**Folding eight-rotor crop sprayer, 92 L**

**Who and why**
- Spraying contractors and large farms treat fields that are too wet, steep or tall for a tractor.
- They want one electric multirotor that a single operator can unload, fill, fly and wash.

**Work**
- Tank: 92 L. Payload: 100 kg.
- Delivery: at least 20 L/min, in fine drops.
- Hover at full load: no more than 26 kW.
- Flight: at least 6 minutes on one pair of packs, with a fifth of the charge left.
- Losing one pack must still allow a controlled landing.

**Size and mass**
- Ready to fly with packs, tank empty: at most 110 kg.
- Open, blade tips included: within a 5.1 m circle.
- Stowed on a truck bed: at most 1.75 m across and 1.45 m high.
- Stowed and opened by one person without tools.

**Must fit**
- Two of the customer's flight packs: 68.4 V, 30 Ah, 13.3 kg, 136 x 200 x 336 mm, lifted out by a handle on top.

**Loads**
- Touchdown at twice the take-off weight.
- Touchdown while drifting, with 0.3 of the weight along the ground.
- A hand leaning with 200 N on the end of a stowed arm.

**Environment**
- Outdoors, in dust, spray chemicals and daily hosing down.
- Clogged spray heads are cleaned at the field edge with hand tools.
- One damaged arm, or its mount, is changed alone.

**Volume, cost and maker**
- 200 a year.
- Mid-priced: cost matters, but less than days lost in the season.
- The maker is a metalworking and assembly shop. It cannot laminate composites, and it can pay for ten simple moulds at most.

## Design

**What the aircraft must lift and survive**

My mass budget is 71.6 kg plus 26.6 kg of packs, 98.2 kg in all. A first tally of the pieces gives about 112 kg, an estimate until it is weighed. I therefore size the structure for 212 kg at take-off: 260 N per rotor in hover. Full thrust is taken as 490 N per rotor. Touchdown at 2 g puts 212 x 9.81 x 2 / 4 = 1,040 N on each leg.

**Eight large rotors in a 5.1 m circle**

1. *Rotors above and below the arms in turn.* The blades sweep 1,440 mm, and the axes lie on a radius of 1,580, so neighbours are 1,209 apart and overlap in plan. Alternate rotors hang inverted, with 254 mm between blade planes. The tip circle is 4,600 mm. In one plane the ring would need a radius of at least 1,881, and so 5,202 mm overall: too wide. Four stacked pairs would fit, but each lower rotor would work under another's whole disc. Here a rotor shares about 15% of its disc.

**Stowing arms that are nearly as long as the aircraft is high**

2. *Arms fold down.* Folded up, they would stand above 2 m. The hinge is 630 mm from the centre. Stowed, the upper hubs are about 1,570 mm across, and the pods hang about 44 mm off the ground. A hinge 50 mm further in would put them on the ground; one 90 mm further out would break the 1.75 m limit.

3. *Lift closes the joint.* The hinge pin lies 27 mm below the arm's axis, so thrust presses the upper faces together. The moment is 490 x 0.95 = 466 N m, and the 12 mm pin takes about 466 / 0.05 = 9.3 kN, or 41 MPa in double shear. The latch holds only the arm's weight on the ground, 0.8 to 0.9 kN at rest and twice that at touchdown. Its hook has a 6° wedge, and its catch pin is an eccentric with 0.45 mm of throw either way, to take up wear. A detent pin bolts the shut latch, or the stowed arm.

4. *A hand on a stowed arm.* 200 N at the pod's end, 1.05 m from the pin, is 210 N m. Pushed inward, the arm bears on a spur 16 to 25 mm from the hinge with about 10 kN, some 50 MPa on its face against about 500 for 7075. Pulled outward, it loads the detent pin, 19.5 mm from the hinge, with 10.8 kN against 17 kN rated.

5. *Arm and root.* The arm is a 50 x 1.5 tube of 7075. At the socket's mouth it sees 490 x 0.836 = 410 N m, or 152 MPa, and its tip rises about 20 mm at full thrust. The root is a 50 x 2 box of 6061, bolted between two 3 mm plates of 7075. At its outer bolt holes it sees about 145 MPa. Nothing bonds it in, so one root can be changed alone.

**Driving the rotors and the small axes**

6. *Direct drive.* Each bought 138 x 25 outrunner gives 18 N m continuously and 32 at peak. With rotors assumed to reach 68% of ideal, hover at 212 kg asks about 17 N m, and full thrust about 32. There is little spare in hover and none at the peak: if the thrust stand shows more, a stronger motor is needed. Two 6004 bearings carry each shaft, and a shoulder and circlip take thrust either way, so one motor serves upright and inverted. Gearing would add oil and wear.

7. *Blades.* A 330 g blade, centred about 0.29 m out, pulls 6 kN at 2,400 rpm. Its 10 mm shoulder screw bears in both hub and clamp plate: 38 MPa. Before an arm is folded, a plunger pins the rotor and the blades swing in along the arm.

8. *Camera.* A bought gimbal gives 0.05 N m. Its 40 g head, 10 mm off balance, asks 0.004.

**Carrying 92 L and two packs**

9. *Tank in the middle, packs beside it.* The liquid hangs under the centre of lift, so emptying hardly shifts the balance. Packs standing on the deck would reach 1,480 mm. They sit in sheet baskets between the front and rear legs and lift out upward.

10. *No weld carries the tank.* Its HDPE roof rests on four stainless bars inside, near the end walls. Eight hangers share (100 + 10) x 9.81 x 2 = 2.2 kN, about 270 N each on average.

**Spraying without a boom**

11. *Four spinning discs under the upright pods.* No stem crosses a rotor there, and no separate boom has to fold. Two pumps of 12 L/min give each disc 6 L/min. At 15,000 rpm that takes 0.1 x 1,571 x 0.035² = 0.19 N m, against 0.20 continuous and 0.30 peak. Three screws release the nose with its motor and valve.

**Landing on 30 mm tube**

12. *Two bent hoops, tied and braced.* Without a crossbar, 1,040 N x 0.272 m and a sideways drift of 156 N x 1.03 m bend the hoop at its clamp to 384 MPa, above the 240 of 6061-T6. The crossbar's pull of 0.28 kN brings that to 217 MPa. On each side a diagonal takes the drift fore and aft: up to 312 x 1,042 / 445 x 715 / 620 = 840 N, against 2.4 kN in buckling.

**Power and leads through a moving joint**

13. The packs feed two copper rings in parallel, and each arm has a 125 A fuse. Leads and hoses run inside root, hinge and tube. They pass 24 to 36.5 mm above the pin, so folding asks up to 36.5 x 1.59 = 58 mm, which lies as slack in tube or root. Walls, seals and glands close the electronics bay.

**Making 200 a year**

- Plates, guards, gaskets and basket sheets: laser or die cut. Baskets are then bent.
- Arms, roots, crossbars, braces and skids: sawn stock, drilled or milled. Hoops: bent tube.
- Knuckles, sockets, hubs and saddles: milled, some after turning. Motor bases, bells and spray housings: turned.
- Pod shells, tee halves and spray discs: injection moulded. They repeat 4 to 8 times per aircraft, which repays their six tools.
- Tank: rotomoulded. Cover: thermoformed. That makes eight moulds in all, of the ten allowed.
- Bought: frameless motors, controllers, blades, bearings, pumps, filters, radars, radio, packs and plugs.

**Assembly and service**

1. Fit rails, electronics, busbars and their guard to the bottom plate. Add roots, walls and top plate.
2. Put the backing bars in through the tank's drain. Add straps, hangers, pumps and filters, and hang the tank.
3. Clamp on the hoops. Add crossbars, skids, braces and baskets.
4. Build each arm aside, pin it to its knuckle and set its latch.
5. Fit the cover, radar and packs.

An arm comes off at its hinge pin, once its leads and any hose are undone at their inner ends.

**Check against the brief**

- 92 L: to be tested by filling. 100 kg: static strength is met at full thrust, with 145 MPa in the root against 240, and 152 in the arm against about 500. Fatigue at the root's bolt holes has yet to be worked out.
- 20 L/min: the pumps are rated for 24; delivery through the hoses and drop size are to be tested.
- 26 kW: missed by 2.5 kW. At 212 kg the rotors' ideal 16.8 kW, at 63% from pack to air, takes 26.7 kW, and the spray discs and pumps add about 1.8. Even at the budget mass, 14 kg less, the total is 25.9 kW, which is no sure pass on an assumed 63%. At 212 kg, blades and motors must reach 16.8 / (26 - 1.8) = 69.4% instead of 63%, to be proved on a thrust stand with neighbouring rotors overlapping as they do here.
- 6 minutes: met by calculation. 48 Ah at 416 A lasts 6.9 minutes.
- One pack lost: to be tested. The other lasts 4.3 minutes from full charge at full load, but 0.9 with a fifth left, and its 416 A is above the plug's continuous 400. The flight controller must therefore be set to stop the spray and land within 30 s when a pack drops out. A low pack, at about 3.4 V in each of its 18 cells, then gives 26,700 / 61 = 438 A, and plug and pack are rated for at least 600 A over that time.
- 110 kg: missed by about 2 kg on the tally. Metal plates and tubes are the price of having no laminating shop. Tank wall, plates and knuckles must be thinned by that much, and their stresses worked out again.
- 5.1 m: met, 4.6 m. 1.75 m: met, 1.57 m. 1.45 m: met, 1.31 m.
- Stowing and opening without tools: met. Raising an arm takes (55 + 22) / 1.05 = 73 N at the pod. An arm that is let go still falls, since hinge friction is 22 N m against 45 to 55 from its weight. It must be guided by hand, which takes 55 / 1.05 = 52 N at the pod even without friction, and a label on top of each root, beside the latch, warns against letting go.
- Unloading by one person: missed, at about 85 kg without packs. Clip-on skid wheels that lever it off the ground and a tail lift are needed; the height limit leaves the wheels 0.14 m.
- 200 N on a stowed arm: met by calculation inward and outward; sideways to be tested.
- Touchdown and drift: to be tested by drops.
- Packs: met in size, with about 1 mm of play at each side. The model also gives them stepped corners, a groove, sprung catches and a 600 A rating. You haven't confirmed these yet; without the first three, the baskets need other flanges, flush screws and a strap, and without the rating a landing on one pack can't be relied on.
- Chemicals and hosing: to be tested.
- Field cleaning and changing one arm or root: met.
- Cost: not costed; it must be before release.

The stowed pods' 44 mm of ground clearance calls for level ground; whether you always have it where the arms are folded is an open question to you. At 24 L/min the spray motors have almost no torque left for seal and air drag; at 20 L/min the liquid asks 0.16 N m. That drag must be measured, and a stronger spray motor chosen if it takes more than the 0.04 left.

The model that follows doesn't have the unloading gear, the lighter pieces or the better blades yet. All three hold up its release: the unloading gear for safety, the lighter pieces and better blades for your limits. So do the test of the one-pack landing and the fatigue sum for the roots, for safety, and the costing.

design.py (build123d, millimetres) builds the pieces and their assembly, and ends with product, the parts list, where each made piece names the folder of its shop programs. Its other words: bodies: what moves as one, the first standing still; joins: how the copies of a body hold; joints: a tree, each at 0 in the pose drawn; stops: copies that meet at the end of a range; springs: their two ends; cables: drawn only; order: each copy with the way it comes from, and how far; show: about six seconds of the product at work; carries: the load of its use; yearly: how many are made in a year; spec: the ratings, loads, sizes and flows of such a product; drives: what moves each axis; tools: tool points with their payload; balances: it walks, flies, swims or balances. Part 1 of 5:

FILE: design.py
"""Folding eight-rotor crop sprayer, 92 L. Rotors stand above and hang below the arms in turn."""

from collections import defaultdict
from functools import cache
from math import asin, atan2, cos, degrees, hypot, radians, sin, sqrt, tan

from build123d import *


# ---------------------------------------------------------------- layout
ARMS = 8
ARM_ANGLES = [360 / ARMS * (k + 0.5) for k in range(ARMS)]
SECTOR_ANGLES = [360 / ARMS * k for k in range(ARMS)]
ROTOR_R = 1580  # centre to rotor axis
ARM_Z = 1117.5  # arm axis above the ground
FOLD_R = 630  # centre to the joint face of a fold
CLEAR = {3: 3.4, 4: 4.5, 5: 5.5, 6: 6.6, 8: 9}  # clearance holes
BREAK = 0.5  # lead-in chamfers
HOSE, SUCTION = 9, 11  # outside of the hoses, whose walls are 1.5

# ---------------------------------------------------------------- root and fold (x outward from the joint face, z up from the arm axis)
BEAM, BEAM_WALL, BEAM_FROM = 50, 2, 150
BEAM_WINDOWS, BEAM_WINDOW = (392, 512), (56, 18)
ARM_LABEL, ARM_LABEL_R = (100, 40, 0.2), 400  # on top of the beam, clear of the cover and the latch; it warns against letting go of an arm
BEAM_BOLTS = [(r, v) for r in (170, 225, 275) for v in (-17, 17)]
SLEEVE_D, SLEEVE_HOLE, CLOSE_HOLE = 10, 10.03, 6.2  # sleeves that carry a bolt's squeeze across a tube, in reamed holes; the hole for an M6 in shear
HOSE_R, HOSE_HOLE, BEAM_DRAIN = 195, 16, 8  # where a hose enters the beam, or water leaves it
BUNG, BUNG_T, BUNG_SLIT, BUNG_FROM = 46.8, 8, 0.3, BEAM_FROM + 2
CORE, SIGNAL, COAX, PHASE, MAIN = 7, 4, 3, 5, 14  # outside of the leads
BUNG_LEADS, BUNG_COAX = [(-6, -3, CORE), (6, -3, CORE), (0, 9.5, SIGNAL)], (7, 8, COAX)  # across, up and size
HEAD_L, HEAD_W, HEAD_TOP, HEAD_LOW = 28, 54, 25, -27
PLUG_L, PLUG, PLUG_GAP, PLUG_CORNER = 60, 45.8, 32, 7.5
PLUG_SCREWS, PLUG_HOLE = [(x, v) for x in (-46, -74) for v in (-12, 12)], 8.2  # four M8 in each tongue
WIRE_BORE, WIRE_CHAMFER = 30, 1
HINGE_Z, HINGE_PIN, LUG_R, LUG_BLEND, FORK_BLEND = -27, 12, 11, 5.5, 3.2
TONGUE_W, FORK_GAP, FORK_TOP, FORK_R, FORK_PLAY = 24, 26.2, -10.5, 3.2, 0.5
BUSH_D, BUSH_L, BUSH_FLANGE, BUSH_RIM = 14, 12, 20, 1
BUSH_FACE, HINGE_STEP, HINGE_STUD = TONGUE_W / 2 + BUSH_RIM, 16, 10  # the pin's step bears on one bush's flange, and presses the other on the fork
HINGE_WASHER, HINGE_SPRINGS, CASTLE_NUT, CROSS_PIN = (20, 10.5, 2), 4.5, (17, 5, 8, 2.8), (2.5, 16)  # the springs as fitted; the nut's flats, hexagon, height and slots
HINGE_FLANGE, KEEPER_X, KEEPER_NOTCH, KEEPER_TAP, KEEPER_DRILL = (22, 3.5), -13, 8.7, 9.5, 12  # a screw's head in a notch of its flange keeps the pin from turning
FOLD_ANGLE = 91
SPUR_BACK, SPUR_R, LAND_TOP = -19, 6, -43  # the folded socket's belly lands on a spur, 16 to 25 from the hinge pin
LOCK_PIN, LOCK_GRIP, LOCK_HOLE, LOCK_PULL = 6, 40, 6.1, 50  # detent pin
LOCK_AT, STOW_AT = (-22, 38), (-4.5, -46)  # it bolts the shut latch, or the folded arm
LOCK_WINDOW, LOCK_SWING = 6.3, (-4, 3)  # the lever's window passes the pin wherever, within these angles, the hook has seated
SPUR_END, CHEEK_W, CHEEK_TOP = STOW_AT[1] - SPUR_R, LOCK_GRIP - 0.4, 45.5
SOCKET_HEAD_D, SOCKET_HEAD_L, SOCKET_CONE_D, SOCKET_CONE_END = 79, 30, 64, 44
SOCKET_D, SOCKET_L, SOCKET_SEAT = 56, 114, 40
RIVET_X, RIVET_D, RIVET_HOLE = 76, 4, 4.1
LATCH_Z, LATCH_PIVOT_X, LATCH_CATCH_X, LATCH_PIN = 31.5, 8, -10, 6
CATCH_JOURNAL, CATCH_CAM, CATCH_THROW, CATCH_HEAD, CATCH_SLOT = 8, 7, 0.45, (11, 3), 1.5  # the catch pin is an eccentric, drawn in mid travel
LATCH_T, LATCH_GAP, LATCH_SLOT_END, EAR_W, SPOT_FACE = 12, 12.4, 36.5, 28, 12.5
LATCH_TAIL, LATCH_HEEL, LATCH_HEEL_Z, LATCH_TOP = -105, 34.1, 36, 46
HOOK_TIP, HOOK_WEDGE, HOOK_TAKE_UP = 27, 6, 1.5  # the hook's face is a self-locking wedge, with this much travel left for wear
SPRING_X, SPRING_D, SPRING_WIRE, SPRING_COILS, SPRING_FREE = 25, 9, 1.1, 10, 34.5  # 26 N as fitted
SPRING_POCKET, SPRING_FLOOR, SPRING_ROOF = 9.5, 17.5, 42
SPRING_L = SPRING_ROOF - SPRING_FLOOR
LATCH_ANGLE = 24
TUBE_D, TUBE_WALL, TUBE_END = 50, 1.5, 40  # the tube ends this far past the rotor axis
TUBE_L = ROTOR_R + TUBE_END - FOLD_R - SOCKET_SEAT
WHIP_X, COAX_HOLE = 127, 5

# ---------------------------------------------------------------- pod (origin where rotor and arm axes cross, z toward the motor)
POD_H, POD_WALL, POD_DRAFT, POD_CORNER = 48, 2.5, 1.5, 3.5
POD_PLAN = [(96, 0), (82, 33), (66, 57), (44, 74), (18, 85), (-60, 60)]
POD_TAIL, POD_TAIL_W = -136, 124
# facets: direction, reach and height where each starts, lean from upright; first the head's, then the tail's
HOOD_FACETS = (((0, 96, 24, 45), (45, 88, 16, 36), (100, 81, 26, 35)), ((90, 62, 38, 45), (180, 136, 40, 45)))
TRAY_FACETS = (((0, 96, 8, 35), (50, 86, 30, 50), (98, 82, 16, 38)), ((90, 62, 18, 18), (180, 136, 43, 45)))
POD_BOSSES = [(u, s * v) for u, v in ((58, 30), (-116, 38)) for s in (-1, 1)]
POD_PILOT, POD_FLOOR, POD_GRIP, POD_HOLE = 2.7, 3, 15, 20
HOOD_WELL, TRAY_WELL = (5.5, POD_GRIP), (8, POD_FLOOR)  # bore and floor of the screw wells
ESC_U, ESC_SIZE, ESC_WINDOW, ESC_SCREW_U, ESC_FLANGE = -86, (92, 102, 22), (42, 88), 34, 4
ESC_SCREWS = [(ESC_U - ESC_SCREW_U, 0), (ESC_U + ESC_SCREW_U, 0)]
LEAD_HOLE = 32  # in the tube, over the controller and the atomiser; its grommet passes the arm's power plug
POLE_PITCH, PLUG_T, PLUG_WALL, PLUG_NOSE = 12, 14, 1.5, 16  # plugs for 7 mm bullet contacts, as in the AS150 series
ESC_BOSS_H, ESC_OUTLET, PHASE_PLUG_H, PHASE_PLUG_V, SPINNER_SOCKET = 5, (22, 9), 20, 35, (10, -19)
ROTOR_LOCK_U, ROTOR_LOCK_Z, ROTOR_LOCK_THREAD, ROTOR_LOCK_TRAVEL, ROTOR_LOCK_HOLE = -91.5, 58, 15, 6, 5  # a plunger that pins the bell of a folded arm
LOCK_LUG, LOCK_LUG_WALL, LOCK_LUG_TOP = (11, 19.4), 3, 68  # the channel on the hood that carries it and holds its nut
POD_DRAINS, POD_DRAIN = [(0, -42), (0, 42), (52, 0)], 6
SADDLE_U, SADDLE_T, SADDLE_W, SADDLE_GAP, SADDLE_BOLT_V, SADDLE_SINK, SADDLE_BACK = 30, 14, 80, 0.5, 32, 20, 50
SADDLE_H = POD_H - POD_WALL
DOWEL, DOWEL_SEAT, DOWEL_HOLE, DOWEL_PROUD = (5, 12), 4.98, 5.1, 2.5
SADDLE_CBORE, SADDLE_TAP, SADDLE_DRILL, MOTOR_BOLT_V, MOTOR_BOLT_GRIP = 11, 17, 22, 17, 10
MOTOR_BOLTS = [(u, v) for u in (-SADDLE_U, SADDLE_U) for v in (-MOTOR_BOLT_V, MOTOR_BOLT_V)]
SADDLE_BOLTS = [(u, v) for u in (-SADDLE_U, SADDLE_U) for v in (-SADDLE_BOLT_V, SADDLE_BOLT_V)]

# ---------------------------------------------------------------- motor and rotor (pod coordinates)
FOOT_D, FOOT_TOP, FOOT_PAD_D, SKIRT_D, SKIRT_Z = 104, 56, 82, 124, (49, 52)
STATOR_BORE, TOWER_TOP, TOWER_STEP_D, LIP_D = 52, 95, 60, 36
TOWER_D = STATOR_BORE - 0.06  # room for the retaining compound
BASE_VENT_R, BASE_VENT = 41, (30, 14)
BEARING_ID, BEARING_OD, BEARING_W, BEARING_Z = 20, 42, 12, (50, 78)  # 6004
BEARING_TOP = BEARING_Z[1] + BEARING_W
JOURNAL_D, SEAT_D = BEARING_ID + 0.01, BEARING_OD - 0.01  # k5 and M6, for bearings with C3 clearance
SPACER_ID, SPACER_L = 37, BEARING_Z[1] - BEARING_Z[0] - BEARING_W
RACE_SPACER = (BEARING_ID + 0.4, 25, SPACER_ID - 0.2, 2)  # bore, outside, and the collar that centres it
BORE_GROOVE, SHAFT_GROOVE = (44.5, 1.85), (19, 1.3)  # DIN 472 42 and DIN 471 20
STATOR_D, STATOR_Z, STATOR_H, STATOR_SLOTS = 138, 64, 25, 36
MAGNET_ID, MAGNET_OD, MAGNET_Z = 139, 146.9, (63, 90)
BELL_D, BELL_ID, BELL_STEP_D, BELL_Z, BELL_ROOF, BELL_TOP = 150, 147, 143, 53, 100, 104.5
BELL_BOSS_D, BELL_VENTS, BELL_VENT_R, BELL_VENT_W, BELL_VENT_ARC = 78, 6, 55, 24, 24
SHAFT_SEAT_D, SHAFT_HEAD_D, SHAFT_HEAD_H, SHAFT_BORE, SHAFT_END = 25, 30, 4, 12, 46
HUB_Z, HUB_TOP, HUB_EAR_T, HUB_CENTRE, HUB_BOSS_D = 108, 120, 8, (62, 60), 18
HUB_BOSS_Z, HUB_BORE, SPIGOT_D, SPIGOT_TOP, HUB_NIP = 107, 24, 36, 113, 0.03
HUB_SCREWS = [(u, v) for u in (-24, 24) for v in (-22, 22)]  # their heads end the blades' swing
PIVOT_V, PIVOT_D, ROOT_R, ROOT_T, NECK_W, NECK_L, WASHER_T, WASHER_D = 52, 10, 22, 12, 40, 38, 1, 36
PIVOT_L, PIVOT_SPRING = 30, 1  # a blade bolt's shoulder, and its disc spring as set by the nut
BLADE_Z = HUB_TOP + WASHER_T + ROOT_T / 2
CLAMP_Z, CLAMP_T, CLAMP_R, CLAMP_WAIST, CLAMP_SINK, CLAMP_RELIEF = HUB_TOP + 2 * WASHER_T + ROOT_T, 7, 19, 24, (20.5, 3), (56, 3)
# blade stations: radius, leading and trailing edge from the pivot line, their heights, thickness
BLADE_ROWS = [(84, 18, -18, 0, 0, 10), (110, 27, -42, 3, -8, 12), (150, 36, -74, 7, -20, 13), (205, 38, -77, 7, -18, 12), (285, 35, -68, 6, -12, 10),
              (390, 30, -58, 5, -8, 8), (500, 23, -50, 2, -6, 6), (600, 15, -46, 0, -6, 5), (675, 0, -45, -4, -7, 3), (720, -28, -45, -7, -9, 2)]
STOP_U, STOP_V = HUB_SCREWS[-1][0], PIVOT_V - HUB_SCREWS[-1][1]
BLADE_ANGLE = int(180 - degrees(atan2(STOP_U, STOP_V) + asin((NECK_W + 8.5) / 2 / hypot(STOP_U, STOP_V))))

# ---------------------------------------------------------------- atomiser (pod coordinates)
YOKE_L, YOKE_BASE, YOKE_CHEEK, YOKE_R, YOKE_BOLT_Z, YOKE_BLEND, YOKE_HOLE = 76, 5, 6, 17, -86.5, 6.5, POD_HOLE
STEM_D, STEM_WALL, STEM_THREAD, STEM_THREAD_L, FINE = 35, 5, 33, 16, 1
STEM_TOP = -POD_H - YOKE_BASE
YOKE_W, YOKE_GAP = STEM_D + 2 * YOKE_CHEEK, STEM_D + 0.1
CAN_D, CAN_NECK_D, CAN_TOP, CAN_CONE_END, CAN_END, CAN_FLOOR = 63, 37, -220.5, -250.5, -377, -256
CAN_BORE, CAN_DRAIN, CAN_DRAIN_ANGLES = 58, 4, (0, 120, 240)
NOSE_SPIGOT, NOSE_T, NOSE_D, NOSE_HOLE, NOSE_SCREW_V, VALVE_U = 12, 3, 67, 9, 10, 22
NOSE_TOP, NOSE_END = CAN_END + NOSE_SPIGOT, CAN_END - NOSE_T
CAN_SCREW_Z, CAN_SCREW_ANGLES, CAN_SCREW_TAP, CAN_SCREW_DRILL = NOSE_TOP - 4.5, (60, 180, 300), 7, 9
GALLERY_D, GALLERY_H, JET_PLATE_T, JETS, JET_D, JET_R = (26, 53), 4, 2, 12, 1.5, 16
GALLERY_TOP = NOSE_END + JET_PLATE_T + GALLERY_H
SPINNER_D, SPINNER_L = 32, 70
VANE_R = (19, 35)
DISC_D, DISC_T, DISC_Z, DISC_HUB_D, DISC_HUB_H, DISC_VANES, DISC_BORE, DISC_FLAT = 72, 2, -387.5, 10, 5, 18, 5.05, 2.05
DISC_BOSS_D, DISC_HEX, DISC_HEX_Z, SPINNER_COLLAR = 17, 12, (1, 4), (8, 2)  # the steel hub that the disc is moulded round, and the shoulder that it seats on

# ---------------------------------------------------------------- centre frame
PLATE_A, PLATE_T, BAY_D = 277, 3, 270  # apothem
FLOOR_Z, DECK_Z = ARM_Z - BEAM / 2, ARM_Z + BEAM / 2 + PLATE_T  # upper faces of the two plates
UNDER_Z = FLOOR_Z - PLATE_T
WINDOW_A, WINDOW_WEB = (168, 238), 35
GASKET_A, GASKET_T, GASKET_EYE = (267, 277), 8, 4.5  # narrow, and close to the skirt, which spreads its push
STANDOFF, MAST_HOLE, MAST_ROOM = (7.1, 8), 12, 16  # in the deck and in the gasket
WALL_T, WALL_JOINT = 3, 0.1  # the bay's walls, and the gap at their ends
WALL_SEAL_T, WALL_SEAL_W, WALL_SQUEEZE, ACCESS_HOLE = 4, 8, 1.2, 12  # foam behind each wall; holes in the deck over the rail screws
COVER_GAP = STANDOFF[1] - PLATE_T
COVER_A, COVER_WALL, COVER_DRAFT, COVER_CORNER, COVER_EDGE = 279.5, 1.9, 3, 20, 4  # the wall is what forming leaves of a 2.5 sheet
COVER_TOP, COVER_LOW = DECK_Z + COVER_GAP + COVER_WALL, UNDER_Z + 0.5
COVER_SCREW_A = 260
COVER_SCREWS = [*[(COVER_SCREW_A * cos(radians(a)), COVER_SCREW_A * sin(radians(a))) for a in SECTOR_ANGLES if a % 180], *[(s * COVER_SCREW_A, y) for s in (-1, 1) for y in (-32, 32)]]
MASTS, MAST_TOP = [(-265, 0), (265, 0)], 1310
DOME_SCREWS, DOME_FLANGE, DOME_HOLE = [(80, 0), (0, 80), (-80, 0), (0, -80)], 3, 20
DOME_FOOT, DOME_LUG_W, DOME_GASKET, SEAL_WASHER = 120, 22, (1, 0.8), (10, 4.2, 1.5)  # the gasket, free and squeezed
BRIDGE_W, BRIDGE_R, BRIDGE_BLEND, BRIDGE_HOLE, BRIDGE_SINK = 22, 166, 25, 22, 9.2  # carries the dome across the bay
BRIDGE_SCREWS = [at for r in (143, 159) for at in ((r, 0), (0, r), (-r, 0), (0, -r))]
LAMP_Z, LAMP_HOLE, LAMP_ARCH, ARCH_CORNER = 1109, 25, 42, 10
SHELF_W, SHELF_END, CAMERA_SCREWS, CAMERA_AXIS = 52, 359, [(-16, 348), (16, 348)], (0, 375, 1124)  # the camera looks down ahead of the hoop
BUS_R, BUS_T, BUS_POST_R, BUS_POST_H, BUS_POST_TAP = (62, 86), 3, 96, (10, 30), 8.5  # the minus ring's posts and the plus ring's
BUS_LUG_R, BUS_LUG_ANGLES, BUS_BARREL_R, BUS_EAR_W = 104, (9, 189), 126, (14, 18)
BUS_STUD_R, BUS_POST_ANGLES = sum(BUS_R) / 2, range(53, 360, 90)
BUS_Z = [FLOOR_Z + high for high in BUS_POST_H]
GUARD_R, GUARD_T, GUARD_EAR, GUARD_POST_R, GUARD_POST_H, CLIP_R, CLIP_BASE = (52, 116), 1.5, (133, 64), 120, 43, 66, 1  # the ears' reach and width
GUARD_TOP = FLOOR_Z + GUARD_POST_H + GUARD_T
ARM_FUSE_PITCH, ARM_FUSE_T, SOCKET_TAB_T, SOCKET_MOUTH_R, SOCKET_W, POWER_PLUG_L = 30, 1, 2, 116, (20, 27), 18  # the width of neck and mouth
LUG_NUT, GLAND_HOLE, DATA_GLAND_HOLE = (6, 11, 4, 8.7, 0.9), 20.2, 12.2
FUSE_AT, FUSE_SCREW_X = Pos(0, -126, FLOOR_Z), 21
REGULATOR_AT, REGULATOR_FUSE_AT, REGULATOR_SCREW_Y = Pos(228, 0, FLOOR_Z), Pos(181, 0, FLOOR_Z) * Rot(0, 0, 90), 26  # under windows of the deck
BREATHER_AT, BREATHER_HOLE = (-140, -140), 8
CONTROLLER_SIZE, CONTROLLER_RING, CONTROLLER_BOSS = (62, 76, 24), 24, (8, 4)
CONTROLLER_PORTS = {"CAN": (0, 32), "radio": (20, 32), "left mast": (-20, 32), "right mast": (0, -32), "right supply": (20, -32), "left supply": (-20, -32),
                    "right pack": (10, 0), "left pack": (-10, 0)}
DAMPERS, DAMPER_H = [(x, y) for x in (-38, 38) for y in (-24, 24)], 10
BOARD_SIZE, BOARD_CORNER, BOARD_Y, BOARD_T, BOARD_POST_H = (92, 72), 3, 222, 1.6, 8
BOARD_HOLES = [(x, y) for x in (-41, 41) for y in (-31, 31)]
BOARD_SOCKETS, BOARD_LINK, BOARD_INLET = [(x, y) for y in (-24, -2) for x in range(-30, 31, 15)], (-30, 18), (22, 27)
BOARD_USERS = {"near flow meter": (0.5, 0.2), "far flow meter": (0.5, 0.2), "near pump": (0.5, 0.2), "far pump": (0.5, 0.2), "level sensor": (0.5, 0.2),
               "tank radar": (3, 0.75), "camera": (4, 0.75), "dome radar": (12, 1.5), "lamp": (5, 0.75), "power module": (0, 0.2)}  # socket by socket: watts, and the amps that its fuse holds
MODULE_Y, MODULE_HOLE = -212, 32
MODULE_SCREWS = [(x, y) for x in (-30, 30) for y in (-52, 52)]
RADIO_AT, RADIO_SCREW = Rot(0, 0, 45) * Pos(205, 0, FLOOR_Z), 30
HARNESS_GLANDS = [(114, -150), (-114, 150)]
DATA_GLANDS = [(250, -50), (-250, 50)]  # for the packs' data leads
RAIL_X, RAIL_W, RAIL_H, RAIL_L, RAIL_SCREW_Y = 208, 30, 15, 690, (-160, 160)
OUTER_HANGERS = [(x, y) for x in (-200, 200) for y in (-225, 225)]  # close to the tank's end walls, which bring up the load
HANGER_AF, HANGER_WASHER, HANGER_BITE = 12, (24, 8.4, 2), 8.3  # the washer, and the length of stud in its nut
TANK_STRAP, TANK_STRAP_SCREW_X = (356, 20, 5), 150

# ---------------------------------------------------------------- landing gear and baskets
LEG_D, LEG_WALL, SPLAY, HOOP_BEND, HOOP_Y = 30, 2, 8, 120, 310
HOOP_Z = UNDER_Z - RAIL_H - LEG_D / 2
SKID_X, SKID_Z, SKID_L, FOOT_L = 480, 28, 860, 50
FOOT_BORE, TIE_WALL = LEG_D - 1.5, 1.5  # the rubber feet are stretched on
LEG_END = LEG_D / 2 + 0.5  # along the leg, from the skid's axis
CLAMP_BLOCK, CLAMP_SCREWS = (32, 62, 37), (-23, 23)
BRACE_D, BRACE_B, BRACE_END = 16, (150, 595), 8  # a diagonal between the legs of each side
COLLAR_L, COLLAR_WALL, COLLAR_GAP, COLLAR_BOLT_Y = 28, 2.5, BRACE_D + 0.8, 30
CROSSBAR_Z = 371
CROSSBAR_UP = (CROSSBAR_Z - SKID_Z) / cos(radians(SPLAY))
CROSSBAR_X = SKID_X - (CROSSBAR_Z - SKID_Z) * tan(radians(SPLAY))
CROSSBAR_L = 2 * round(CROSSBAR_X - 18)
TEE_WALL, TEE_GAP, TEE_RUN, TEE_BRANCH, TEE_BOLT, TEE_PAD_D, TEE_PAD_H = 3, 0.3, 56, 56, 38, 10, 18.5
# in a leg's frame: a outward and square to the leg, b up along it from the skid
BAR_T, BAR_H, BAR_L, BAR_B, UBOLT_D = 8, 25, 680, (625, 808), 5
UBOLT_R, UBOLT_LEG = (LEG_D + UBOLT_D) / 2, 32
BASKET_A, BASKET_B, BASKET_Y, SHEET, BEND_R = (-LEG_D / 2, 125), (634, 820), 103, 2, 2
BASKET_FLANGE, BASKET_LIP, BASKET_SCREW_Y, BASKET_SCREW_B, LIP_SCREW_B = 26, 610, 88, (644, 810), 618
END_WINDOW, END_WINDOW_AT, WINDOW_CORNER = (80, 114), (56, 727), 15
END_SLOT, END_SLOT_AT = (14, 4), (97, 642)
SIDE_WINDOW, SIDE_WINDOW_Y, FLOOR_WINDOW = (62, 114), 38, (80, 62)
PACK_B, PACK_H, PACK_PLAY, STUD_D = BASKET_B[0] - BEND_R, 336, 0.8, 5
PACK_LEAD, PACK_KEYWAY = (8, 20), (12, 6)  # the taper of its foot, and the groove for the basket's key screw

# ---------------------------------------------------------------- tank (origin in the middle of its top
TANK_Z, TANK_WALL, TANK_CORNER = 968, 5, 10
TANK_X, TANK_Y, TANK_CREASE, TANK_LEAN, TANK_FLOOR, TANK_SUMP = 290, 245, -167, 15, -396, 60
FILLER_TILT = 15
FILLER_AT = Pos(0, -400, 34) * Rot(FILLER_TILT, 0, 0)
DRAIN_AT = Pos(0, 0, TANK_FLOOR) * Rot(180, 0, 0)
FILLER, DRAIN = (114.3, 26, 130, 30), (101.6, 33, 120, 24)  # neck thread (4 in and 3 1/2 in NPSM) and length, cap diameter and height
NECK_PITCH, NECK_RIM, CAP_WALL, CAP_RIBS, SEAL_T, SEAL_GAP, VENT_HOLE = 3.175, 8, 3, 24, 2, 1.7, 12
NECK_SEAT = 5  # width of the face by which a neck is spin-welded to the tank
COLUMN_Y = -400
PUMP_X, PUMP_Z, PUMP_SCREWS = 190, -263, [(x, y) for x in (-44, 44) for y in (-28, 28)]
RADAR_Z, RADAR_SCREW_X = -225, 41
METER_AT, METER_SCREW_X = (125, -160), 32
LEVEL_AT, LEVEL_H = Pos(211, -125), 53
CONNECTOR_AT, CONNECTOR_L, PUMP_LEAD = Pos(110, -292, -126), 36, 6
OUTLET_X, PORT_THREAD, PORT_PITCH, FILTER_AT, PORT_DROP = 110, 20, 1.5, (133, -58), 34
SPARE_UPPER, SPARE_LOWER = [(s * x, z) for s in (-1, 1) for x, z in ((205, -53), (130, -53), (130, -138))], [(x, z) for x in (-195, -139) for z in (-228, -308)]
PORT_HOLE, PORT_BOSS_H = 25, 14
INSERT, INSERT_PAD = (12, 20, 10), 1.5  # blind, spin-welded: hole, flange and depth of thread; the flange's thickness
BACKING_PLAN, BACKING_T, BACKING_CORNER = [(58, 204), (160, 204), (277, 223), (277, 235), (185, 235), (150, 225), (58, 225)], 5, 5  # under each quarter of the roof
BACKING_TOP = -TANK_WALL - SEAL_GAP

UP = (Align.CENTER, Align.CENTER, Align.MIN)
DOWN = (Align.CENTER, Align.CENTER, Align.MAX)
FLIP = Rot(180, 0, 0)
HALF_TURN = (Location(), Rot(0, 0, 180))


def polar(r, angle):
    return r * cos(radians(angle)), r * sin(radians(angle))


def mirrored(half):
    """A whole outline from the half that lies at +y."""
    return [*half, *[(x, -y) for x, y in reversed(half) if y]]


def drawn(plane, *corners):
    """A closed outline as a sketch on the plane."""
    with BuildSketch(plane) as outline:
        Polygon(*corners, align=None)
    return outline.sketch


def turned(*corners):
    """The half section, radius and height, of a piece that is round about z."""
    return drawn(Plane.XZ, *corners)


def blend_centre(blend):
    """Height above the hinge pin at which a lug's blend runs into the joint face."""
    return sqrt((LUG_R + blend) ** 2 - blend**2)


def on_face(x, z):
    """A place on the tank's sloping front, with z pointing out of it."""
    return Pos(x, -TANK_Y + (TANK_CREASE - z) * tan(radians(TANK_LEAN)), z) * Rot(90 + TANK_LEAN, 0, 0)


ROOT_BOLTS = [polar(hypot(r, v), a + degrees(atan2(v, r))) for a in ARM_ANGLES for r, v in BEAM_BOLTS]
INNER_HANGERS = [(x, y) for x, y in ROOT_BOLTS if abs(x) < 80 and abs(y) > 200 and hypot(x, y) < 250]  # they stand for the nuts of four root bolts
RAIL_BOLTS = [(x, y) for x, y in ROOT_BOLTS if abs(abs(x) - RAIL_X) < RAIL_W / 2]  # and the rails for those of eight
NUTTED_BOLTS = [at for at in ROOT_BOLTS if at not in INNER_HANGERS + RAIL_BOLTS]
STRAP_X, STRAP_Y = INNER_HANGERS[0]
STRAP_SCREWS = [(x, y) for x in (-TANK_STRAP_SCREW_X, TANK_STRAP_SCREW_X) for y in (-STRAP_Y, STRAP_Y)]
RAIL_SCREWS = [(x, y) for x in (-RAIL_X, RAIL_X) for y in RAIL_SCREW_Y]
ROOF_BOLTS = [*INNER_HANGERS, *STRAP_SCREWS, *OUTER_HANGERS]
BACKING_HOLES = [(x, y) for x, y in ROOF_BOLTS if x > 0 and y > 0]
GUARD_POSTS = [polar(GUARD_POST_R, a) for a in SECTOR_ANGLES[1::2]]
HOSE_HOLES, BEAM_DRAINS = [[polar(HOSE_R, a) for a in ARM_ANGLES[first::2]] for first in (1, 0)]
LEAD_GLANDS = [polar(BUS_BARREL_R, s * a) for a in BUS_LUG_ANGLES for s in (1, -1)]
PAD = Pos(0, 0, INSERT_PAD)
PUMP_PLACES = [turn * on_face(PUMP_X, PUMP_Z) * PAD for turn in HALF_TURN]
METER_PLACES = [turn * Pos(*METER_AT) * PAD for turn in HALF_TURN]
RADAR_AT = Pos(0, COLUMN_Y, RADAR_Z) * Rot(90, 0, 0) * PAD
USED_NUTS = [*[at * Pos(x, y) for at in PUMP_PLACES for x, y in PUMP_SCREWS], *[at * Pos(s * METER_SCREW_X, 0) for at in METER_PLACES for s in (-1, 1)],
             *[RADAR_AT * Pos(s * RADAR_SCREW_X, 0) for s in (-1, 1)]]
SPARE_NUTS = [*[Pos(x, -TANK_Y, z) * Rot(90, 0, 0) for x, z in SPARE_UPPER], *[on_face(x, z) for x, z in SPARE_LOWER]]
OUTLETS = [turn * Pos(OUTLET_X, 0, TANK_FLOOR) for turn in HALF_TURN]
PORT_ANGLE, PORT_REACH = degrees(atan2(FILTER_AT[1], FILTER_AT[0] - OUTLET_X)), hypot(FILTER_AT[0] - OUTLET_X, FILTER_AT[1])


# ================================================================ root and fold
@cache
def make_root_beam():
    """Square tube that carries a fold; x is the distance from the aircraft's centre. It is bolted at both ends, and is changed alone.
    Full thrust shears each face by 11 kN: the six root bolts, at 9 kN each, hold 13 kN by friction and 70 kN in shear."""
    with BuildPart() as beam:
        with BuildSketch(Plane.YZ.offset(BEAM_FROM)):
            Rectangle(BEAM, BEAM)
            Rectangle(BEAM - 2 * BEAM_WALL, BEAM - 2 * BEAM_WALL, mode=Mode.SUBTRACT)
        extrude(amount=FOLD_R - HEAD_L - BEAM_FROM)
        with BuildSketch(Plane.XZ):
            with Locations(*[(r, 0) for r in BEAM_WINDOWS]):
                SlotOverall(*BEAM_WINDOW)
        extrude(amount=BEAM, both=True, mode=Mode.SUBTRACT)
        with Locations(*BEAM_BOLTS):
            Hole(CLOSE_HOLE / 2)
            Cylinder(SLEEVE_HOLE / 2, BEAM, align=UP, mode=Mode.SUBTRACT)
        with Locations(*[(FOLD_R + x, v) for x, v in PLUG_SCREWS]):
            Hole(PLUG_HOLE / 2)
        with Locations((HOSE_R, 0)):
            Cylinder(HOSE_HOLE / 2, BEAM, align=DOWN, mode=Mode.SUBTRACT)
    return beam.part


@cache
def make_beam_sleeve():
    """Stands on the beam's lower wall, and lies flush in its upper one."""
    return ring(SLEEVE_D, CLOSE_HOLE, BEAM - BEAM_WALL)


def bung(leads):
    """Seals a beam's inner end round its leads. They are laid in through slits, which the beam presses shut."""
    with BuildPart() as seal:
        with BuildSketch():
            Rectangle(BUNG, BUNG)
            for v, z, d in leads:
                with Locations((v, z)):
                    Circle(d / 2, mode=Mode.SUBTRACT)
                    Rectangle(BUNG_SLIT, BUNG, align=(Align.CENTER, Align.MIN if z > 0 else Align.MAX), mode=Mode.SUBTRACT)
        extrude(amount=BUNG_T)
    return seal.part


@cache
def make_beam_bung():
    return bung(BUNG_LEADS)


@cache
def make_antenna_bung():
    return bung([*BUNG_LEADS, BUNG_COAX])


def lug_outline(side, blend):
    """The round of a hinge lug and its blend into the joint face, on the side of that face where it stands."""
    rise = blend_centre(blend)
    with BuildSketch(Plane.XZ) as lug:
        with Locations((0, HINGE_Z)):
            Circle(LUG_R)
        Polygon((0, HINGE_Z), (side * blend, HINGE_Z + rise), (0, HINGE_Z + rise), align=None)
        with Locations((side * blend, HINGE_Z + rise)):
            Circle(blend, mode=Mode.SUBTRACT)
    return lug.sketch


def unfolded(x, z):
    """The point of an open socket that comes to x, z when it is folded."""
    across, up = polar(hypot(x, z - HINGE_Z), degrees(atan2(z - HINGE_Z, x)) + FOLD_ANGLE)
    return across, HINGE_Z + up


def cheek_outline(hole, grow=0):
    """The web that runs from the hinge lug round a hole for the lock pin."""
    span, r, tip = hypot(hole[0], hole[1] - HINGE_Z), LUG_R + grow, SPUR_R + grow
    lean = 90 - degrees(asin((r - tip) / span))
    with BuildSketch(Plane.XZ) as cheek:
        with Locations(Pos(0, HINGE_Z) * Rot(0, 0, degrees(atan2(hole[1] - HINGE_Z, hole[0])))):
            Circle(r)
            Polygon(*mirrored([(span + polar(tip, lean)[0], polar(tip, lean)[1]), polar(r, lean)]), align=None)
        with Locations(hole):
            Circle(tip)
    return cheek.sketch


def fork_outline(top, bottom):
    with BuildSketch(Plane.YZ) as fork:
        with Locations((FORK_GAP / 2 - BUSH_FACE, top)):
            RectangleRounded(FORK_GAP, top - bottom, FORK_R, align=(Align.CENTER, Align.MAX))
    return fork.sketch


FORK_STEPS = [((FORK_TOP, SPUR_END - 2 * FORK_R), -LUG_R), ((FORK_TOP, LAND_TOP), -LUG_R - FORK_PLAY)]  # top and bottom, and the floor


@cache
def make_knuckle():
    """Fixed half of a fold: a forked plug for the beam, the hinge fork and the stop below, and the latch's ears above.
    Each tongue's screws bear 25 kN on the beam's wall, against 11 kN at full thrust and 19 kN from an arm that is let fall."""
    low, half, lead = HINGE_Z - LUG_R, PLUG / 2, 1
    with BuildPart() as knuckle:
        extrude(drawn(Plane.XZ, (0, HEAD_TOP), (-HEAD_L, HEAD_TOP), (-HEAD_L, HEAD_LOW), (-LUG_R, low), (0, low)), HEAD_W / 2, both=True)
        extrude(lug_outline(1, FORK_BLEND), HEAD_W / 2, both=True)
        extrude(drawn(Plane.XZ, (-HEAD_L, HEAD_TOP), (0, HEAD_TOP), (0, LATCH_Z + 3), (LOCK_AT[0] + 7, CHEEK_TOP), (3 - HEAD_L, CHEEK_TOP), (-HEAD_L, CHEEK_TOP - 3)), CHEEK_W / 2, both=True)
        extrude(drawn(Plane.XZ, (-HEAD_L, HEAD_LOW), (SPUR_BACK, SPUR_END), (STOW_AT[0], SPUR_END), (STOW_AT[0], HEAD_LOW)), CHEEK_W / 2, both=True)
        extrude(cheek_outline(STOW_AT), CHEEK_W / 2, both=True)
        with BuildSketch(Plane.XZ):
            end = -HEAD_L - PLUG_L
            Polygon(*mirrored([(-HEAD_L, half), (end + lead, half), (end, half - lead)]), align=None)
            with Locations((-HEAD_L - 2 - PLUG_L, 0)):
                RectangleRounded(2 * PLUG_L, PLUG_GAP, PLUG_CORNER, mode=Mode.SUBTRACT)
        extrude(amount=half, both=True)
        for span, floor in FORK_STEPS:
            extrude(Pos(floor, 0) * fork_outline(*span), 3 * LUG_R, dir=(1, 0, 0), mode=Mode.SUBTRACT)
        with Locations((0, 0, HEAD_TOP)):
            Box(3 * HEAD_L, LATCH_GAP, CHEEK_TOP, align=UP, mode=Mode.SUBTRACT)
        Cylinder(WIRE_BORE / 2, 2 * PLUG_L + HEAD_L, rotation=(0, 90, 0), mode=Mode.SUBTRACT)
        with Locations(Rot(0, -90, 0)):
            Cone(WIRE_BORE / 2 + WIRE_CHAMFER, WIRE_BORE / 2, WIRE_CHAMFER, align=UP, mode=Mode.SUBTRACT)
        for (x, z), d in (((0, HINGE_Z), HINGE_PIN), ((LATCH_CATCH_X, LATCH_Z), LATCH_PIN), (LOCK_AT, LOCK_HOLE), (STOW_AT, LOCK_HOLE)):
            with Locations((x, 0, z)):
                Cylinder(d / 2, 2 * HEAD_W, rotation=(90, 0, 0), mode=Mode.SUBTRACT)
        for (x, z), d in (((0, HINGE_Z), HINGE_STEP), ((LATCH_CATCH_X, LATCH_Z), CATCH_JOURNAL)):
            with Locations((x, 0, z)):
                Cylinder(d / 2, HEAD_W, rotation=(-90, 0, 0), align=UP, mode=Mode.SUBTRACT)
        with Locations(*PLUG_SCREWS):
            Hole(4)
        with Locations(Pos(KEEPER_X, HEAD_W / 2, HINGE_Z) * Rot(-90, 0, 0)):
            CounterBoreHole(2.1, 2.5, KEEPER_TAP, KEEPER_DRILL)
    return knuckle.part


SOCKET_BORE, SOCKET_REACH = TUBE_D + 0.2, SOCKET_HEAD_D / 2 + 6
SOCKET_OUTSIDE = [(SOCKET_HEAD_D / 2, -LUG_R), (SOCKET_HEAD_D / 2, SOCKET_HEAD_L), (SOCKET_CONE_D / 2, SOCKET_HEAD_L), (SOCKET_D / 2, SOCKET_CONE_END),
                  (SOCKET_D / 2, SOCKET_L - 1.5), (SOCKET_D / 2 - 1.5, SOCKET_L)]
SOCKET_INSIDE = [(SOCKET_BORE / 2 + BREAK, SOCKET_L), (SOCKET_BORE / 2, SOCKET_L - BREAK), (SOCKET_BORE / 2, SOCKET_SEAT), (WIRE_BORE / 2, SOCKET_SEAT)]
SOCKET_MOUTH = [(WIRE_BORE / 2, WIRE_CHAMFER), (WIRE_BORE / 2 + WIRE_CHAMFER, 0), (WIRE_BORE / 2 + WIRE_CHAMFER, -LUG_R)]


def socket_section():
    """What the flats leave of the turned head: a block, the tongue below it and the ears above."""
    with BuildSketch(Plane.YZ) as head:
        with Locations((0, (HEAD_TOP + HEAD_LOW) / 2)):
            Rectangle(HEAD_W, HEAD_TOP - HEAD_LOW)
        Rectangle(TONGUE_W, SOCKET_REACH, align=(Align.CENTER, Align.MAX))
        Rectangle(EAR_W, SOCKET_REACH, align=(Align.CENTER, Align.MIN))
        fillet([v for v in head.vertices() if abs(v.X) < HEAD_W / 2 - 1 and abs(v.Y) < SOCKET_REACH - 1], LUG_BLEND)
    return head.sketch


def latch_slot():
    with BuildSketch(Plane.XY.offset(HEAD_TOP)) as slot:
        with Locations((LATCH_SLOT_END, 0)):
            RectangleRounded(LATCH_SLOT_END + LUG_R, LATCH_GAP, FORK_R, align=(Align.MAX, Align.CENTER))
    return slot.sketch


def lug_room():
    """Room beside the tongue for a lug of the fork, its blend and its cheek."""
    with BuildSketch(Plane.XZ) as blend:
        with Locations((-0.3, HINGE_Z + LUG_R - 0.3)):
            Circle(FORK_BLEND + FORK_PLAY)
    return cheek_outline(unfolded(*STOW_AT), FORK_PLAY) + blend.sketch


def tongue_outline():
    """What the socket keeps, seen from the side: the tongue, and behind it a belly that lies flat on the knuckle's stop."""
    start, end = unfolded(-LUG_R, HINGE_Z), unfolded(-LUG_R, HINGE_Z - SOCKET_L - LUG_R)
    return lug_outline(-1, LUG_BLEND) + drawn(Plane.XZ, start, end, (end[0], SOCKET_REACH), (0, SOCKET_REACH), (0, HINGE_Z))


@cache
def make_arm_socket():
    """Folding half: a sleeve for the arm tube, with the hinge tongue below and the latch's pivot above."""
    reach = SOCKET_REACH
    with BuildPart() as socket:
        revolve(drawn(Plane.XY, *[(x, r) for r, x in SOCKET_OUTSIDE + SOCKET_INSIDE + SOCKET_MOUTH]), Axis.X)
        with BuildSketch(Plane.YZ.offset(SOCKET_CONE_END)):
            Circle(reach)
            add(Plane.YZ.to_local_coords(socket_section()), mode=Mode.SUBTRACT)
        extrude(amount=-SOCKET_L, mode=Mode.SUBTRACT)
        extrude(tongue_outline(), reach, both=True, mode=Mode.INTERSECT)
        for side in (-1, 1):
            with Locations((0, side * (TONGUE_W + reach) / 2)):
                Box(2 * LUG_R, reach, 2 * reach, align=(Align.MAX, Align.CENTER, Align.CENTER), mode=Mode.SUBTRACT)
            extrude(Pos(0, side * TONGUE_W / 2) * lug_room(), reach, dir=(0, side, 0), mode=Mode.SUBTRACT)
            with Locations(Pos(LATCH_PIVOT_X, side * EAR_W / 2, LATCH_Z) * Rot(-90 * side, 0, 0)):
                Cylinder(SPOT_FACE / 2, reach, align=UP, mode=Mode.SUBTRACT)
        extrude(latch_slot(), reach, mode=Mode.SUBTRACT)
        with Locations((SPRING_X, 0, SPRING_FLOOR)):
            Cylinder(SPRING_POCKET / 2, reach, align=UP, mode=Mode.SUBTRACT)
        for (x, z), d in (((0, HINGE_Z), BUSH_D), ((LATCH_PIVOT_X, LATCH_Z), LATCH_PIN), (unfolded(*STOW_AT), LOCK_HOLE), ((RIVET_X, 0), RIVET_HOLE)):
            with Locations((x, 0, z)):
                Cylinder(d / 2, 2 * reach, rotation=(90, 0, 0), mode=Mode.SUBTRACT)
    return socket.part


PIN_PLAY, PIN_END_PLAY, PIN_RELIEF = 0.03, 0.25, (0.3, 0.8)  # all three pins are hardened and ground to a slip fit
HINGE_GRIP = BUSH_FACE + HEAD_W / 2
HINGE_NUT_AT = HINGE_GRIP + HINGE_WASHER[2] + HINGE_SPRINGS
HINGE_NECK, HINGE_SHANK_END, HINGE_THREAD_END = HEAD_W - HINGE_GRIP + 1, BREAK - HINGE_GRIP, -HINGE_GRIP - 4  # the flange stands 1 off the fork, for wear
HINGE_TOP = HINGE_NECK + HINGE_FLANGE[1]
HINGE_END, CROSS_PIN_Z = -HINGE_NUT_AT - CASTLE_NUT[2] - 2.5, 1.5 - HINGE_NUT_AT - CASTLE_NUT[2]
CATCH_STEPS, CATCH_END = (0.2 - (CHEEK_W - LATCH_GAP) / 2, 0.1 - (CHEEK_W + LATCH_GAP) / 2, 3 - CHEEK_W), -CHEEK_W - 8  # where journal, cam and second journal end
LATCH_PIN_HEAD, LATCH_PIN_GROOVE, LATCH_PIN_TIP = (9, 1.5), (5, 0.8), 1.5  # the groove is for a DIN 6799 clip


def under_head(d, z=0):
    """The relief for the grinding wheel, from a shoulder at z down to the shank."""
    deep, long = PIN_RELIEF
    return (d / 2 - deep, z), (d / 2 - deep, z - long), ((d - PIN_PLAY) / 2, z - long)


@cache
def make_hinge_pin():
    """Disc springs draw its step, on z = 0, against the bushes with 6 kN. Their friction, 22 N m, takes 35 of the 43 to 56 J of an arm that is let fall."""
    rim, step, r, stud = HINGE_FLANGE[0] / 2, (HINGE_STEP - PIN_PLAY) / 2, (HINGE_PIN - PIN_PLAY) / 2, HINGE_STUD / 2
    with BuildPart() as pin:
        revolve(turned((0, HINGE_TOP), (rim - BREAK, HINGE_TOP), (rim, HINGE_TOP - BREAK), (rim, HINGE_NECK), *under_head(HINGE_STEP, HINGE_NECK), (step, 0), *under_head(HINGE_PIN),
                       (r, HINGE_SHANK_END + BREAK), (r - BREAK, HINGE_SHANK_END), (stud, HINGE_SHANK_END), (stud, HINGE_END + BREAK), (stud - BREAK, HINGE_END), (0, HINGE_END)), Axis.Z)
        with Locations((KEEPER_X, 0)):
            Hole(KEEPER_NOTCH / 2)
        with Locations((0, 0, CROSS_PIN_Z)):
            Cylinder(CROSS_PIN[0] / 2, 2 * HINGE_STUD, rotation=(0, 90, 0), mode=Mode.SUBTRACT)
    return pin.part


@cache
def make_catch_pin():
    """A quarter turn of its slotted head moves the cam 0.45 either way: it is set so that the lever lies level, and set again for wear.
    Its nut then holds 5 N m, against 0.7 from the hook. The head's underside lies on z = 0."""
    (head, high), (journal, cam, second) = CATCH_HEAD, CATCH_STEPS
    big, r = (CATCH_JOURNAL - PIN_PLAY) / 2, (LATCH_PIN - PIN_PLAY) / 2
    with BuildPart() as pin:
        revolve(turned((0, high), (head / 2 - BREAK, high), (head / 2, high - BREAK), (head / 2, 0), *under_head(CATCH_JOURNAL), (big, journal), (r, journal), (r, second + BREAK), (2.5, second),
                       (2.5, CATCH_END + BREAK), (2.5 - BREAK, CATCH_END), (0, CATCH_END)), Axis.Z)
        with Locations((0, CATCH_THROW, cam)):
            Cylinder(CATCH_CAM / 2, journal - cam, align=UP)
        with Locations((0, 0, high)):
            Box(CATCH_SLOT, 2 * head, CATCH_SLOT, align=DOWN, mode=Mode.SUBTRACT)
    return pin.part


@cache
def make_latch_pin():
    """The head's underside lies on z = 0."""
    (head, high), (groove, wide), r, grip = LATCH_PIN_HEAD, LATCH_PIN_GROOVE, (LATCH_PIN - PIN_PLAY) / 2, EAR_W + PIN_END_PLAY
    end = -grip - wide - LATCH_PIN_TIP
    with BuildPart() as pin:
        revolve(turned((0, high), (head / 2 - BREAK, high), (head / 2, high - BREAK), (head / 2, 0), *under_head(LATCH_PIN), (r, -grip),
                       (groove / 2, -grip), (groove / 2, -grip - wide), (r, -grip - wide), (r, end + BREAK), (r - BREAK, end), (0, end)), Axis.Z)
    return pin.part


LOCK_REACH, LOCK_BEARING = hypot(LOCK_AT[0] - LATCH_PIVOT_X, LOCK_AT[1] - LATCH_Z), degrees(atan2(LOCK_AT[1] - LATCH_Z, LOCK_AT[0] - LATCH_PIVOT_X))

@cache
def make_latch_lever():
    """Hook that snaps over the knuckle's cam and draws the joint shut; lifting its tail frees the fold. Off the cam, its foot rests on the socket.
    Raised as far as the lock pin lets it, it still hooks 3 deep. It lies flat, x along the arm and y up."""
    r, cam, boss, foot = CATCH_CAM / 2, LATCH_Z - CATCH_THROW, LATCH_Z - HEAD_TOP - 0.5, BREAK
    roof, sole = cam + r + HOOK_TAKE_UP, LATCH_Z - boss
    tip, root = [(LATCH_CATCH_X - r / cos(radians(HOOK_WEDGE)) + (z - cam) * tan(radians(HOOK_WEDGE)), z) for z in (HOOK_TIP, roof)]
    back = LATCH_PIVOT_X + boss
    with BuildPart() as lever:
        with BuildSketch() as side:
            Polygon((LATCH_HEEL, LATCH_HEEL_Z), (LATCH_HEEL - 4.5, LATCH_TOP), (-70, LATCH_TOP), (LATCH_TAIL, 50), (LATCH_TAIL, 46), (-70, 40), (-35, 36), (tip[0] - 6, HOOK_TIP),
                    tip, root, (foot, roof), (foot, sole), (back, sole), (back, LATCH_HEEL_Z), align=None)
            corner = lambda *spots: [v for v in side.vertices() if any(hypot(v.X - x, v.Y - y) < 0.01 for x, y in spots)]
            fillet(corner(root, (foot, roof), (back, LATCH_HEEL_Z)), 2.7)
            fillet(corner((back, sole)), boss)
            fillet(corner((-35, 36), (-70, LATCH_TOP)), 10)
            fillet(corner((LATCH_TAIL, 50), (LATCH_TAIL, 46), (LATCH_HEEL - 4.5, LATCH_TOP), tip), 1)
            with BuildLine(mode=Mode.PRIVATE):
                swing = CenterArc((0, 0), LOCK_REACH, LOCK_BEARING + LOCK_SWING[0], LOCK_SWING[1] - LOCK_SWING[0])
            with Locations((LATCH_PIVOT_X, LATCH_Z)):
                Circle(LATCH_PIN / 2, mode=Mode.SUBTRACT)
                SlotArc(swing, LOCK_WINDOW, mode=Mode.SUBTRACT)
        extrude(amount=LATCH_T / 2, both=True)
        with Locations((SPRING_X, LATCH_HEEL_Z)):
            Cylinder(SPRING_POCKET / 2, 2 * (SPRING_ROOF - LATCH_HEEL_Z), rotation=(90, 0, 0), mode=Mode.SUBTRACT)
    return lever.part


@cache
def make_latch_spring():
    return ring(SPRING_D, SPRING_D - 2 * SPRING_WIRE, SPRING_L)


TUBE_FROM = TUBE_END - TUBE_L
TUBE_SIDE_HOLES = [(RIVET_X + FOLD_R - ROTOR_R, RIVET_HOLE), (WHIP_X + FOLD_R - ROTOR_R, COAX_HOLE)]
TUBE_UPRIGHT_HOLES = [(-SADDLE_U, 1, DOWEL_HOLE), (SADDLE_U, 1, DOWEL_HOLE), (0, -1, LEAD_HOLE), (ESC_U, -1, LEAD_HOLE)]  # place, side and size


@cache
def make_arm_tube():
    """Pod coordinates. The dowels in the motor's saddles clock the pod on it."""
    with BuildPart() as tube:
        with BuildSketch(Plane.YZ.offset(TUBE_FROM)):
            Circle(TUBE_D / 2)
            Circle(TUBE_D / 2 - TUBE_WALL, mode=Mode.SUBTRACT)
        extrude(amount=TUBE_L)
        for u, d in TUBE_SIDE_HOLES:
            with Locations((u, 0)):
                Cylinder(d / 2, 2 * TUBE_D, rotation=(90, 0, 0), mode=Mode.SUBTRACT)
        for u, side, d in TUBE_UPRIGHT_HOLES:
            with Locations((u, 0, side * TUBE_D / 2)):
                Cylinder(d / 2, TUBE_D, mode=Mode.SUBTRACT)
    return tube.part


# ================================================================ pod
def saddle_outline():
    with BuildSketch() as outline:
        with Locations((0, (SADDLE_H + SADDLE_GAP) / 2)):
            Rectangle(SADDLE_BACK, SADDLE_H - SADDLE_GAP)
        with Locations((0, SADDLE_GAP)):
            Rectangle(SADDLE_W, SADDLE_H - SADDLE_GAP - SADDLE_SINK, align=(Align.CENTER, Align.MIN))
        Circle(TUBE_D / 2, mode=Mode.SUBTRACT)
    return outline.sketch


@cache
def make_motor_saddle():
    """Upper half of a split clamp; two of them are screwed under a motor."""
    with BuildPart() as saddle:
        extrude(Plane.YZ * saddle_outline(), SADDLE_T / 2, both=True)
        with Locations(Pos(0, 0, SADDLE_GAP) * FLIP):
            with Locations((0, -SADDLE_BOLT_V), (0, SADDLE_BOLT_V)):
                CounterBoreHole(2.5, 3, SADDLE_TAP, SADDLE_DRILL)
            with Locations((0, -MOTOR_BOLT_V), (0, MOTOR_BOLT_V)):
                CounterBoreHole(CLEAR[6] / 2, SADDLE_CBORE / 2, SADDLE_H - SADDLE_GAP - MOTOR_BOLT_GRIP)
        Hole(DOWEL_SEAT / 2)
    return saddle.part


@cache
def make_saddle_cap():
    """Lower half of the clamp; the pod's tray is screwed to its back."""
    with BuildPart() as saddle:
        extrude(Plane.YZ * saddle_outline(), SADDLE_T / 2, both=True)
        with Locations((0, -SADDLE_BOLT_V), (0, SADDLE_BOLT_V)):
            Hole(CLEAR[6] / 2)
        Hole(3)
    return saddle.part


@cache
def pod_block(plan, facets, inset):
    """A drafted prism on the plan with its upper edges cut to facets and rounded, all of it set in by inset."""
    with BuildPart() as block:
        with BuildSketch(Plane.XY.offset(-1)):
            Polygon(*plan, align=None)
            offset(amount=-POD_CORNER, kind=Kind.INTERSECTION)
        extrude(amount=POD_H - POD_CORNER + 1, taper=POD_DRAFT)
        for way, reach, height, lean in facets:
            for angle in {way % 360, -way % 360}:
                normal = Vector(*polar(cos(radians(lean)), angle), sin(radians(lean)))
                split(bisect_by=Plane(Vector(*polar(reach, angle), height) - normal * POD_CORNER, z_dir=normal), keep=Keep.BOTTOM)
        offset(amount=POD_CORNER - inset, kind=Kind.ARC)
        split(bisect_by=Plane.XY)
    return block.part


@cache
def pod_body(facets, inset=0):
    with BuildPart() as body:
        add(pod_block(tuple(mirrored(POD_PLAN)), facets[0], inset))
        add(pod_block(tuple(mirrored([(-10, POD_TAIL_W / 2), (POD_TAIL, POD_TAIL_W / 2)])), facets[1], inset))
    return body.part


PIN_TAPER = tan(radians(0.55))
WELL_SPREAD = POD_H * tan(radians(0.75))


def pod_wells(well, floor):
    with BuildPart() as wells:
        with Locations(*[(u, v, floor) for u, v in POD_BOSSES]):
            Cone(well / 2, well / 2 + WELL_SPREAD, POD_H, align=UP)
    return wells.part


@cache
def pod_shell(facets, well, floor, hole):
    """Half of a pod with its four screw wells and the notch for the tube."""
    with BuildPart() as shell:
        add(pod_body(facets))
        add(pod_body(facets, POD_WALL), mode=Mode.SUBTRACT)
        with Locations(*POD_BOSSES):
            Cone(well / 2 + 2, well / 2 + 2 + WELL_SPREAD, POD_H - 1, align=UP)
        add(pod_body(facets), mode=Mode.INTERSECT)
        add(pod_wells(well, floor), mode=Mode.SUBTRACT)
        with Locations(*POD_BOSSES):
            Cone(hole / 2 + PIN_TAPER * floor, hole / 2, floor, align=UP, mode=Mode.SUBTRACT)
        with Locations((POD_TAIL, 0)):
            Cylinder(TUBE_D / 2 + 0.2, 4 * POD_WALL, rotation=(0, 90, 0), mode=Mode.SUBTRACT)
    return shell.part


@cache
def hood_moulding():
    long, wide = LOCK_LUG
    with BuildPart() as hood:
        add(pod_shell(HOOD_FACETS, *HOOD_WELL, POD_PILOT))
        with Locations((0, 0, SADDLE_H - 1)):
            Cylinder(FOOT_D / 2 + 1, POD_H, align=UP, mode=Mode.SUBTRACT)
        with BuildSketch(Plane.XY.offset(POD_H)):
            with Locations((ROTOR_LOCK_U, 0)):
                Rectangle(long, wide, align=(Align.MIN, Align.CENTER))
            with Locations((ROTOR_LOCK_U + LOCK_LUG_WALL, 0)):
                Rectangle(long, wide - 2 * LOCK_LUG_WALL, align=(Align.MIN, Align.CENTER), mode=Mode.SUBTRACT)
        extrude(amount=LOCK_LUG_TOP - POD_H, taper=0.55)
    return hood.part


@cache
def make_pod_hood():
    """The half on the motor's side. The hole for the rotor lock is drilled after moulding."""
    with BuildPart() as hood:
        add(hood_moulding())
        with Locations((ROTOR_LOCK_U, 0, ROTOR_LOCK_Z)):
            Cylinder(PLUG_HOLE / 2, 4 * LOCK_LUG_WALL, rotation=(0, 90, 0), mode=Mode.SUBTRACT)
    return hood.part


@cache
def make_pod_tray():
    """The half that carries the speed controller."""
    with BuildPart() as tray:
        add(pod_shell(TRAY_FACETS, *TRAY_WELL, 3.8))
        with Locations(*[(u, v, SADDLE_H) for u, v in ESC_SCREWS]):
            Cone(3.7, 3.9, 10, align=DOWN)
            Cone(POD_PILOT / 2, POD_PILOT / 2 + 20 * PIN_TAPER, 20, mode=Mode.SUBTRACT)
        with BuildSketch(Plane.XY.offset(SADDLE_H)):
            with Locations((ESC_U, 0)):
                RectangleRounded(*ESC_WINDOW, 6)
            Circle(POD_HOLE / 2)
            with Locations((-SADDLE_U, 0), (SADDLE_U, 0)):
                Circle(CLEAR[6] / 2)
            with Locations(*POD_DRAINS):
                Circle(POD_DRAIN / 2)
        extrude(amount=POD_WALL, mode=Mode.SUBTRACT)
    return tray.part


# ================================================================ motor and rotor
BASE_OUTSIDE = [(FOOT_D / 2 - BREAK, SADDLE_H), (FOOT_D / 2, SADDLE_H + BREAK), (FOOT_D / 2, SKIRT_Z[0]), (SKIRT_D / 2, SKIRT_Z[0]), (SKIRT_D / 2, SKIRT_Z[1]), (FOOT_PAD_D / 2, SKIRT_Z[1]),
                (FOOT_PAD_D / 2, FOOT_TOP), (TOWER_STEP_D / 2, FOOT_TOP), (TOWER_STEP_D / 2, STATOR_Z), (TOWER_D / 2, STATOR_Z), (TOWER_D / 2, TOWER_TOP - BREAK), (TOWER_D / 2 - BREAK, TOWER_TOP)]
BASE_INSIDE = [(SEAT_D / 2 + BREAK, TOWER_TOP), (SEAT_D / 2, TOWER_TOP - BREAK), (SEAT_D / 2, BEARING_Z[0]), (LIP_D / 2, BEARING_Z[0]), (LIP_D / 2, SADDLE_H)]


@cache
def make_motor_base():
    """Foot and bearing tower. The vents cool and drain the winding and pass its leads."""
    with BuildPart() as base:
        revolve(turned(*BASE_OUTSIDE, *BASE_INSIDE), Axis.Z)
        with Locations((0, 0, BEARING_TOP)):
            Cylinder(BORE_GROOVE[0] / 2, BORE_GROOVE[1], align=UP, mode=Mode.SUBTRACT)
        with BuildSketch(Plane.XY.offset(SADDLE_H)):
            with PolarLocations(BASE_VENT_R, 4):
                SlotOverall(*BASE_VENT, rotation=90)
            with Locations(*MOTOR_BOLTS):
                Circle(3)
        extrude(amount=FOOT_TOP - SADDLE_H, mode=Mode.SUBTRACT)
    return base.part


@cache
def make_bearing_spacer():
    return ring(BEARING_OD - 0.1, SPACER_ID, SPACER_L)


@cache
def make_race_spacer():
    """Lies between the inner rings, and takes the force past the balls when the shaft is pressed in against the lower one."""
    bore, outside, collar, thick = RACE_SPACER
    low, high = (SPACER_L - thick) / 2, (SPACER_L + thick) / 2
    return round_part((bore / 2, 0), (outside / 2, 0), (outside / 2, low), (collar / 2, low), (collar / 2, high), (outside / 2, high), (outside / 2, SPACER_L),
                      (bore / 2 + BREAK, SPACER_L), (bore / 2, SPACER_L - BREAK))


BELL_OUTSIDE = [(BELL_D / 2, BELL_Z), (BELL_D / 2, BELL_TOP - 2), (BELL_D / 2 - 2, BELL_TOP), (BELL_BOSS_D / 2, BELL_TOP), (BELL_BOSS_D / 2, HUB_Z),
                (SPIGOT_D / 2 - 0.02, HUB_Z), (SPIGOT_D / 2 - 0.02, SPIGOT_TOP - BREAK), (SPIGOT_D / 2 - BREAK, SPIGOT_TOP)]
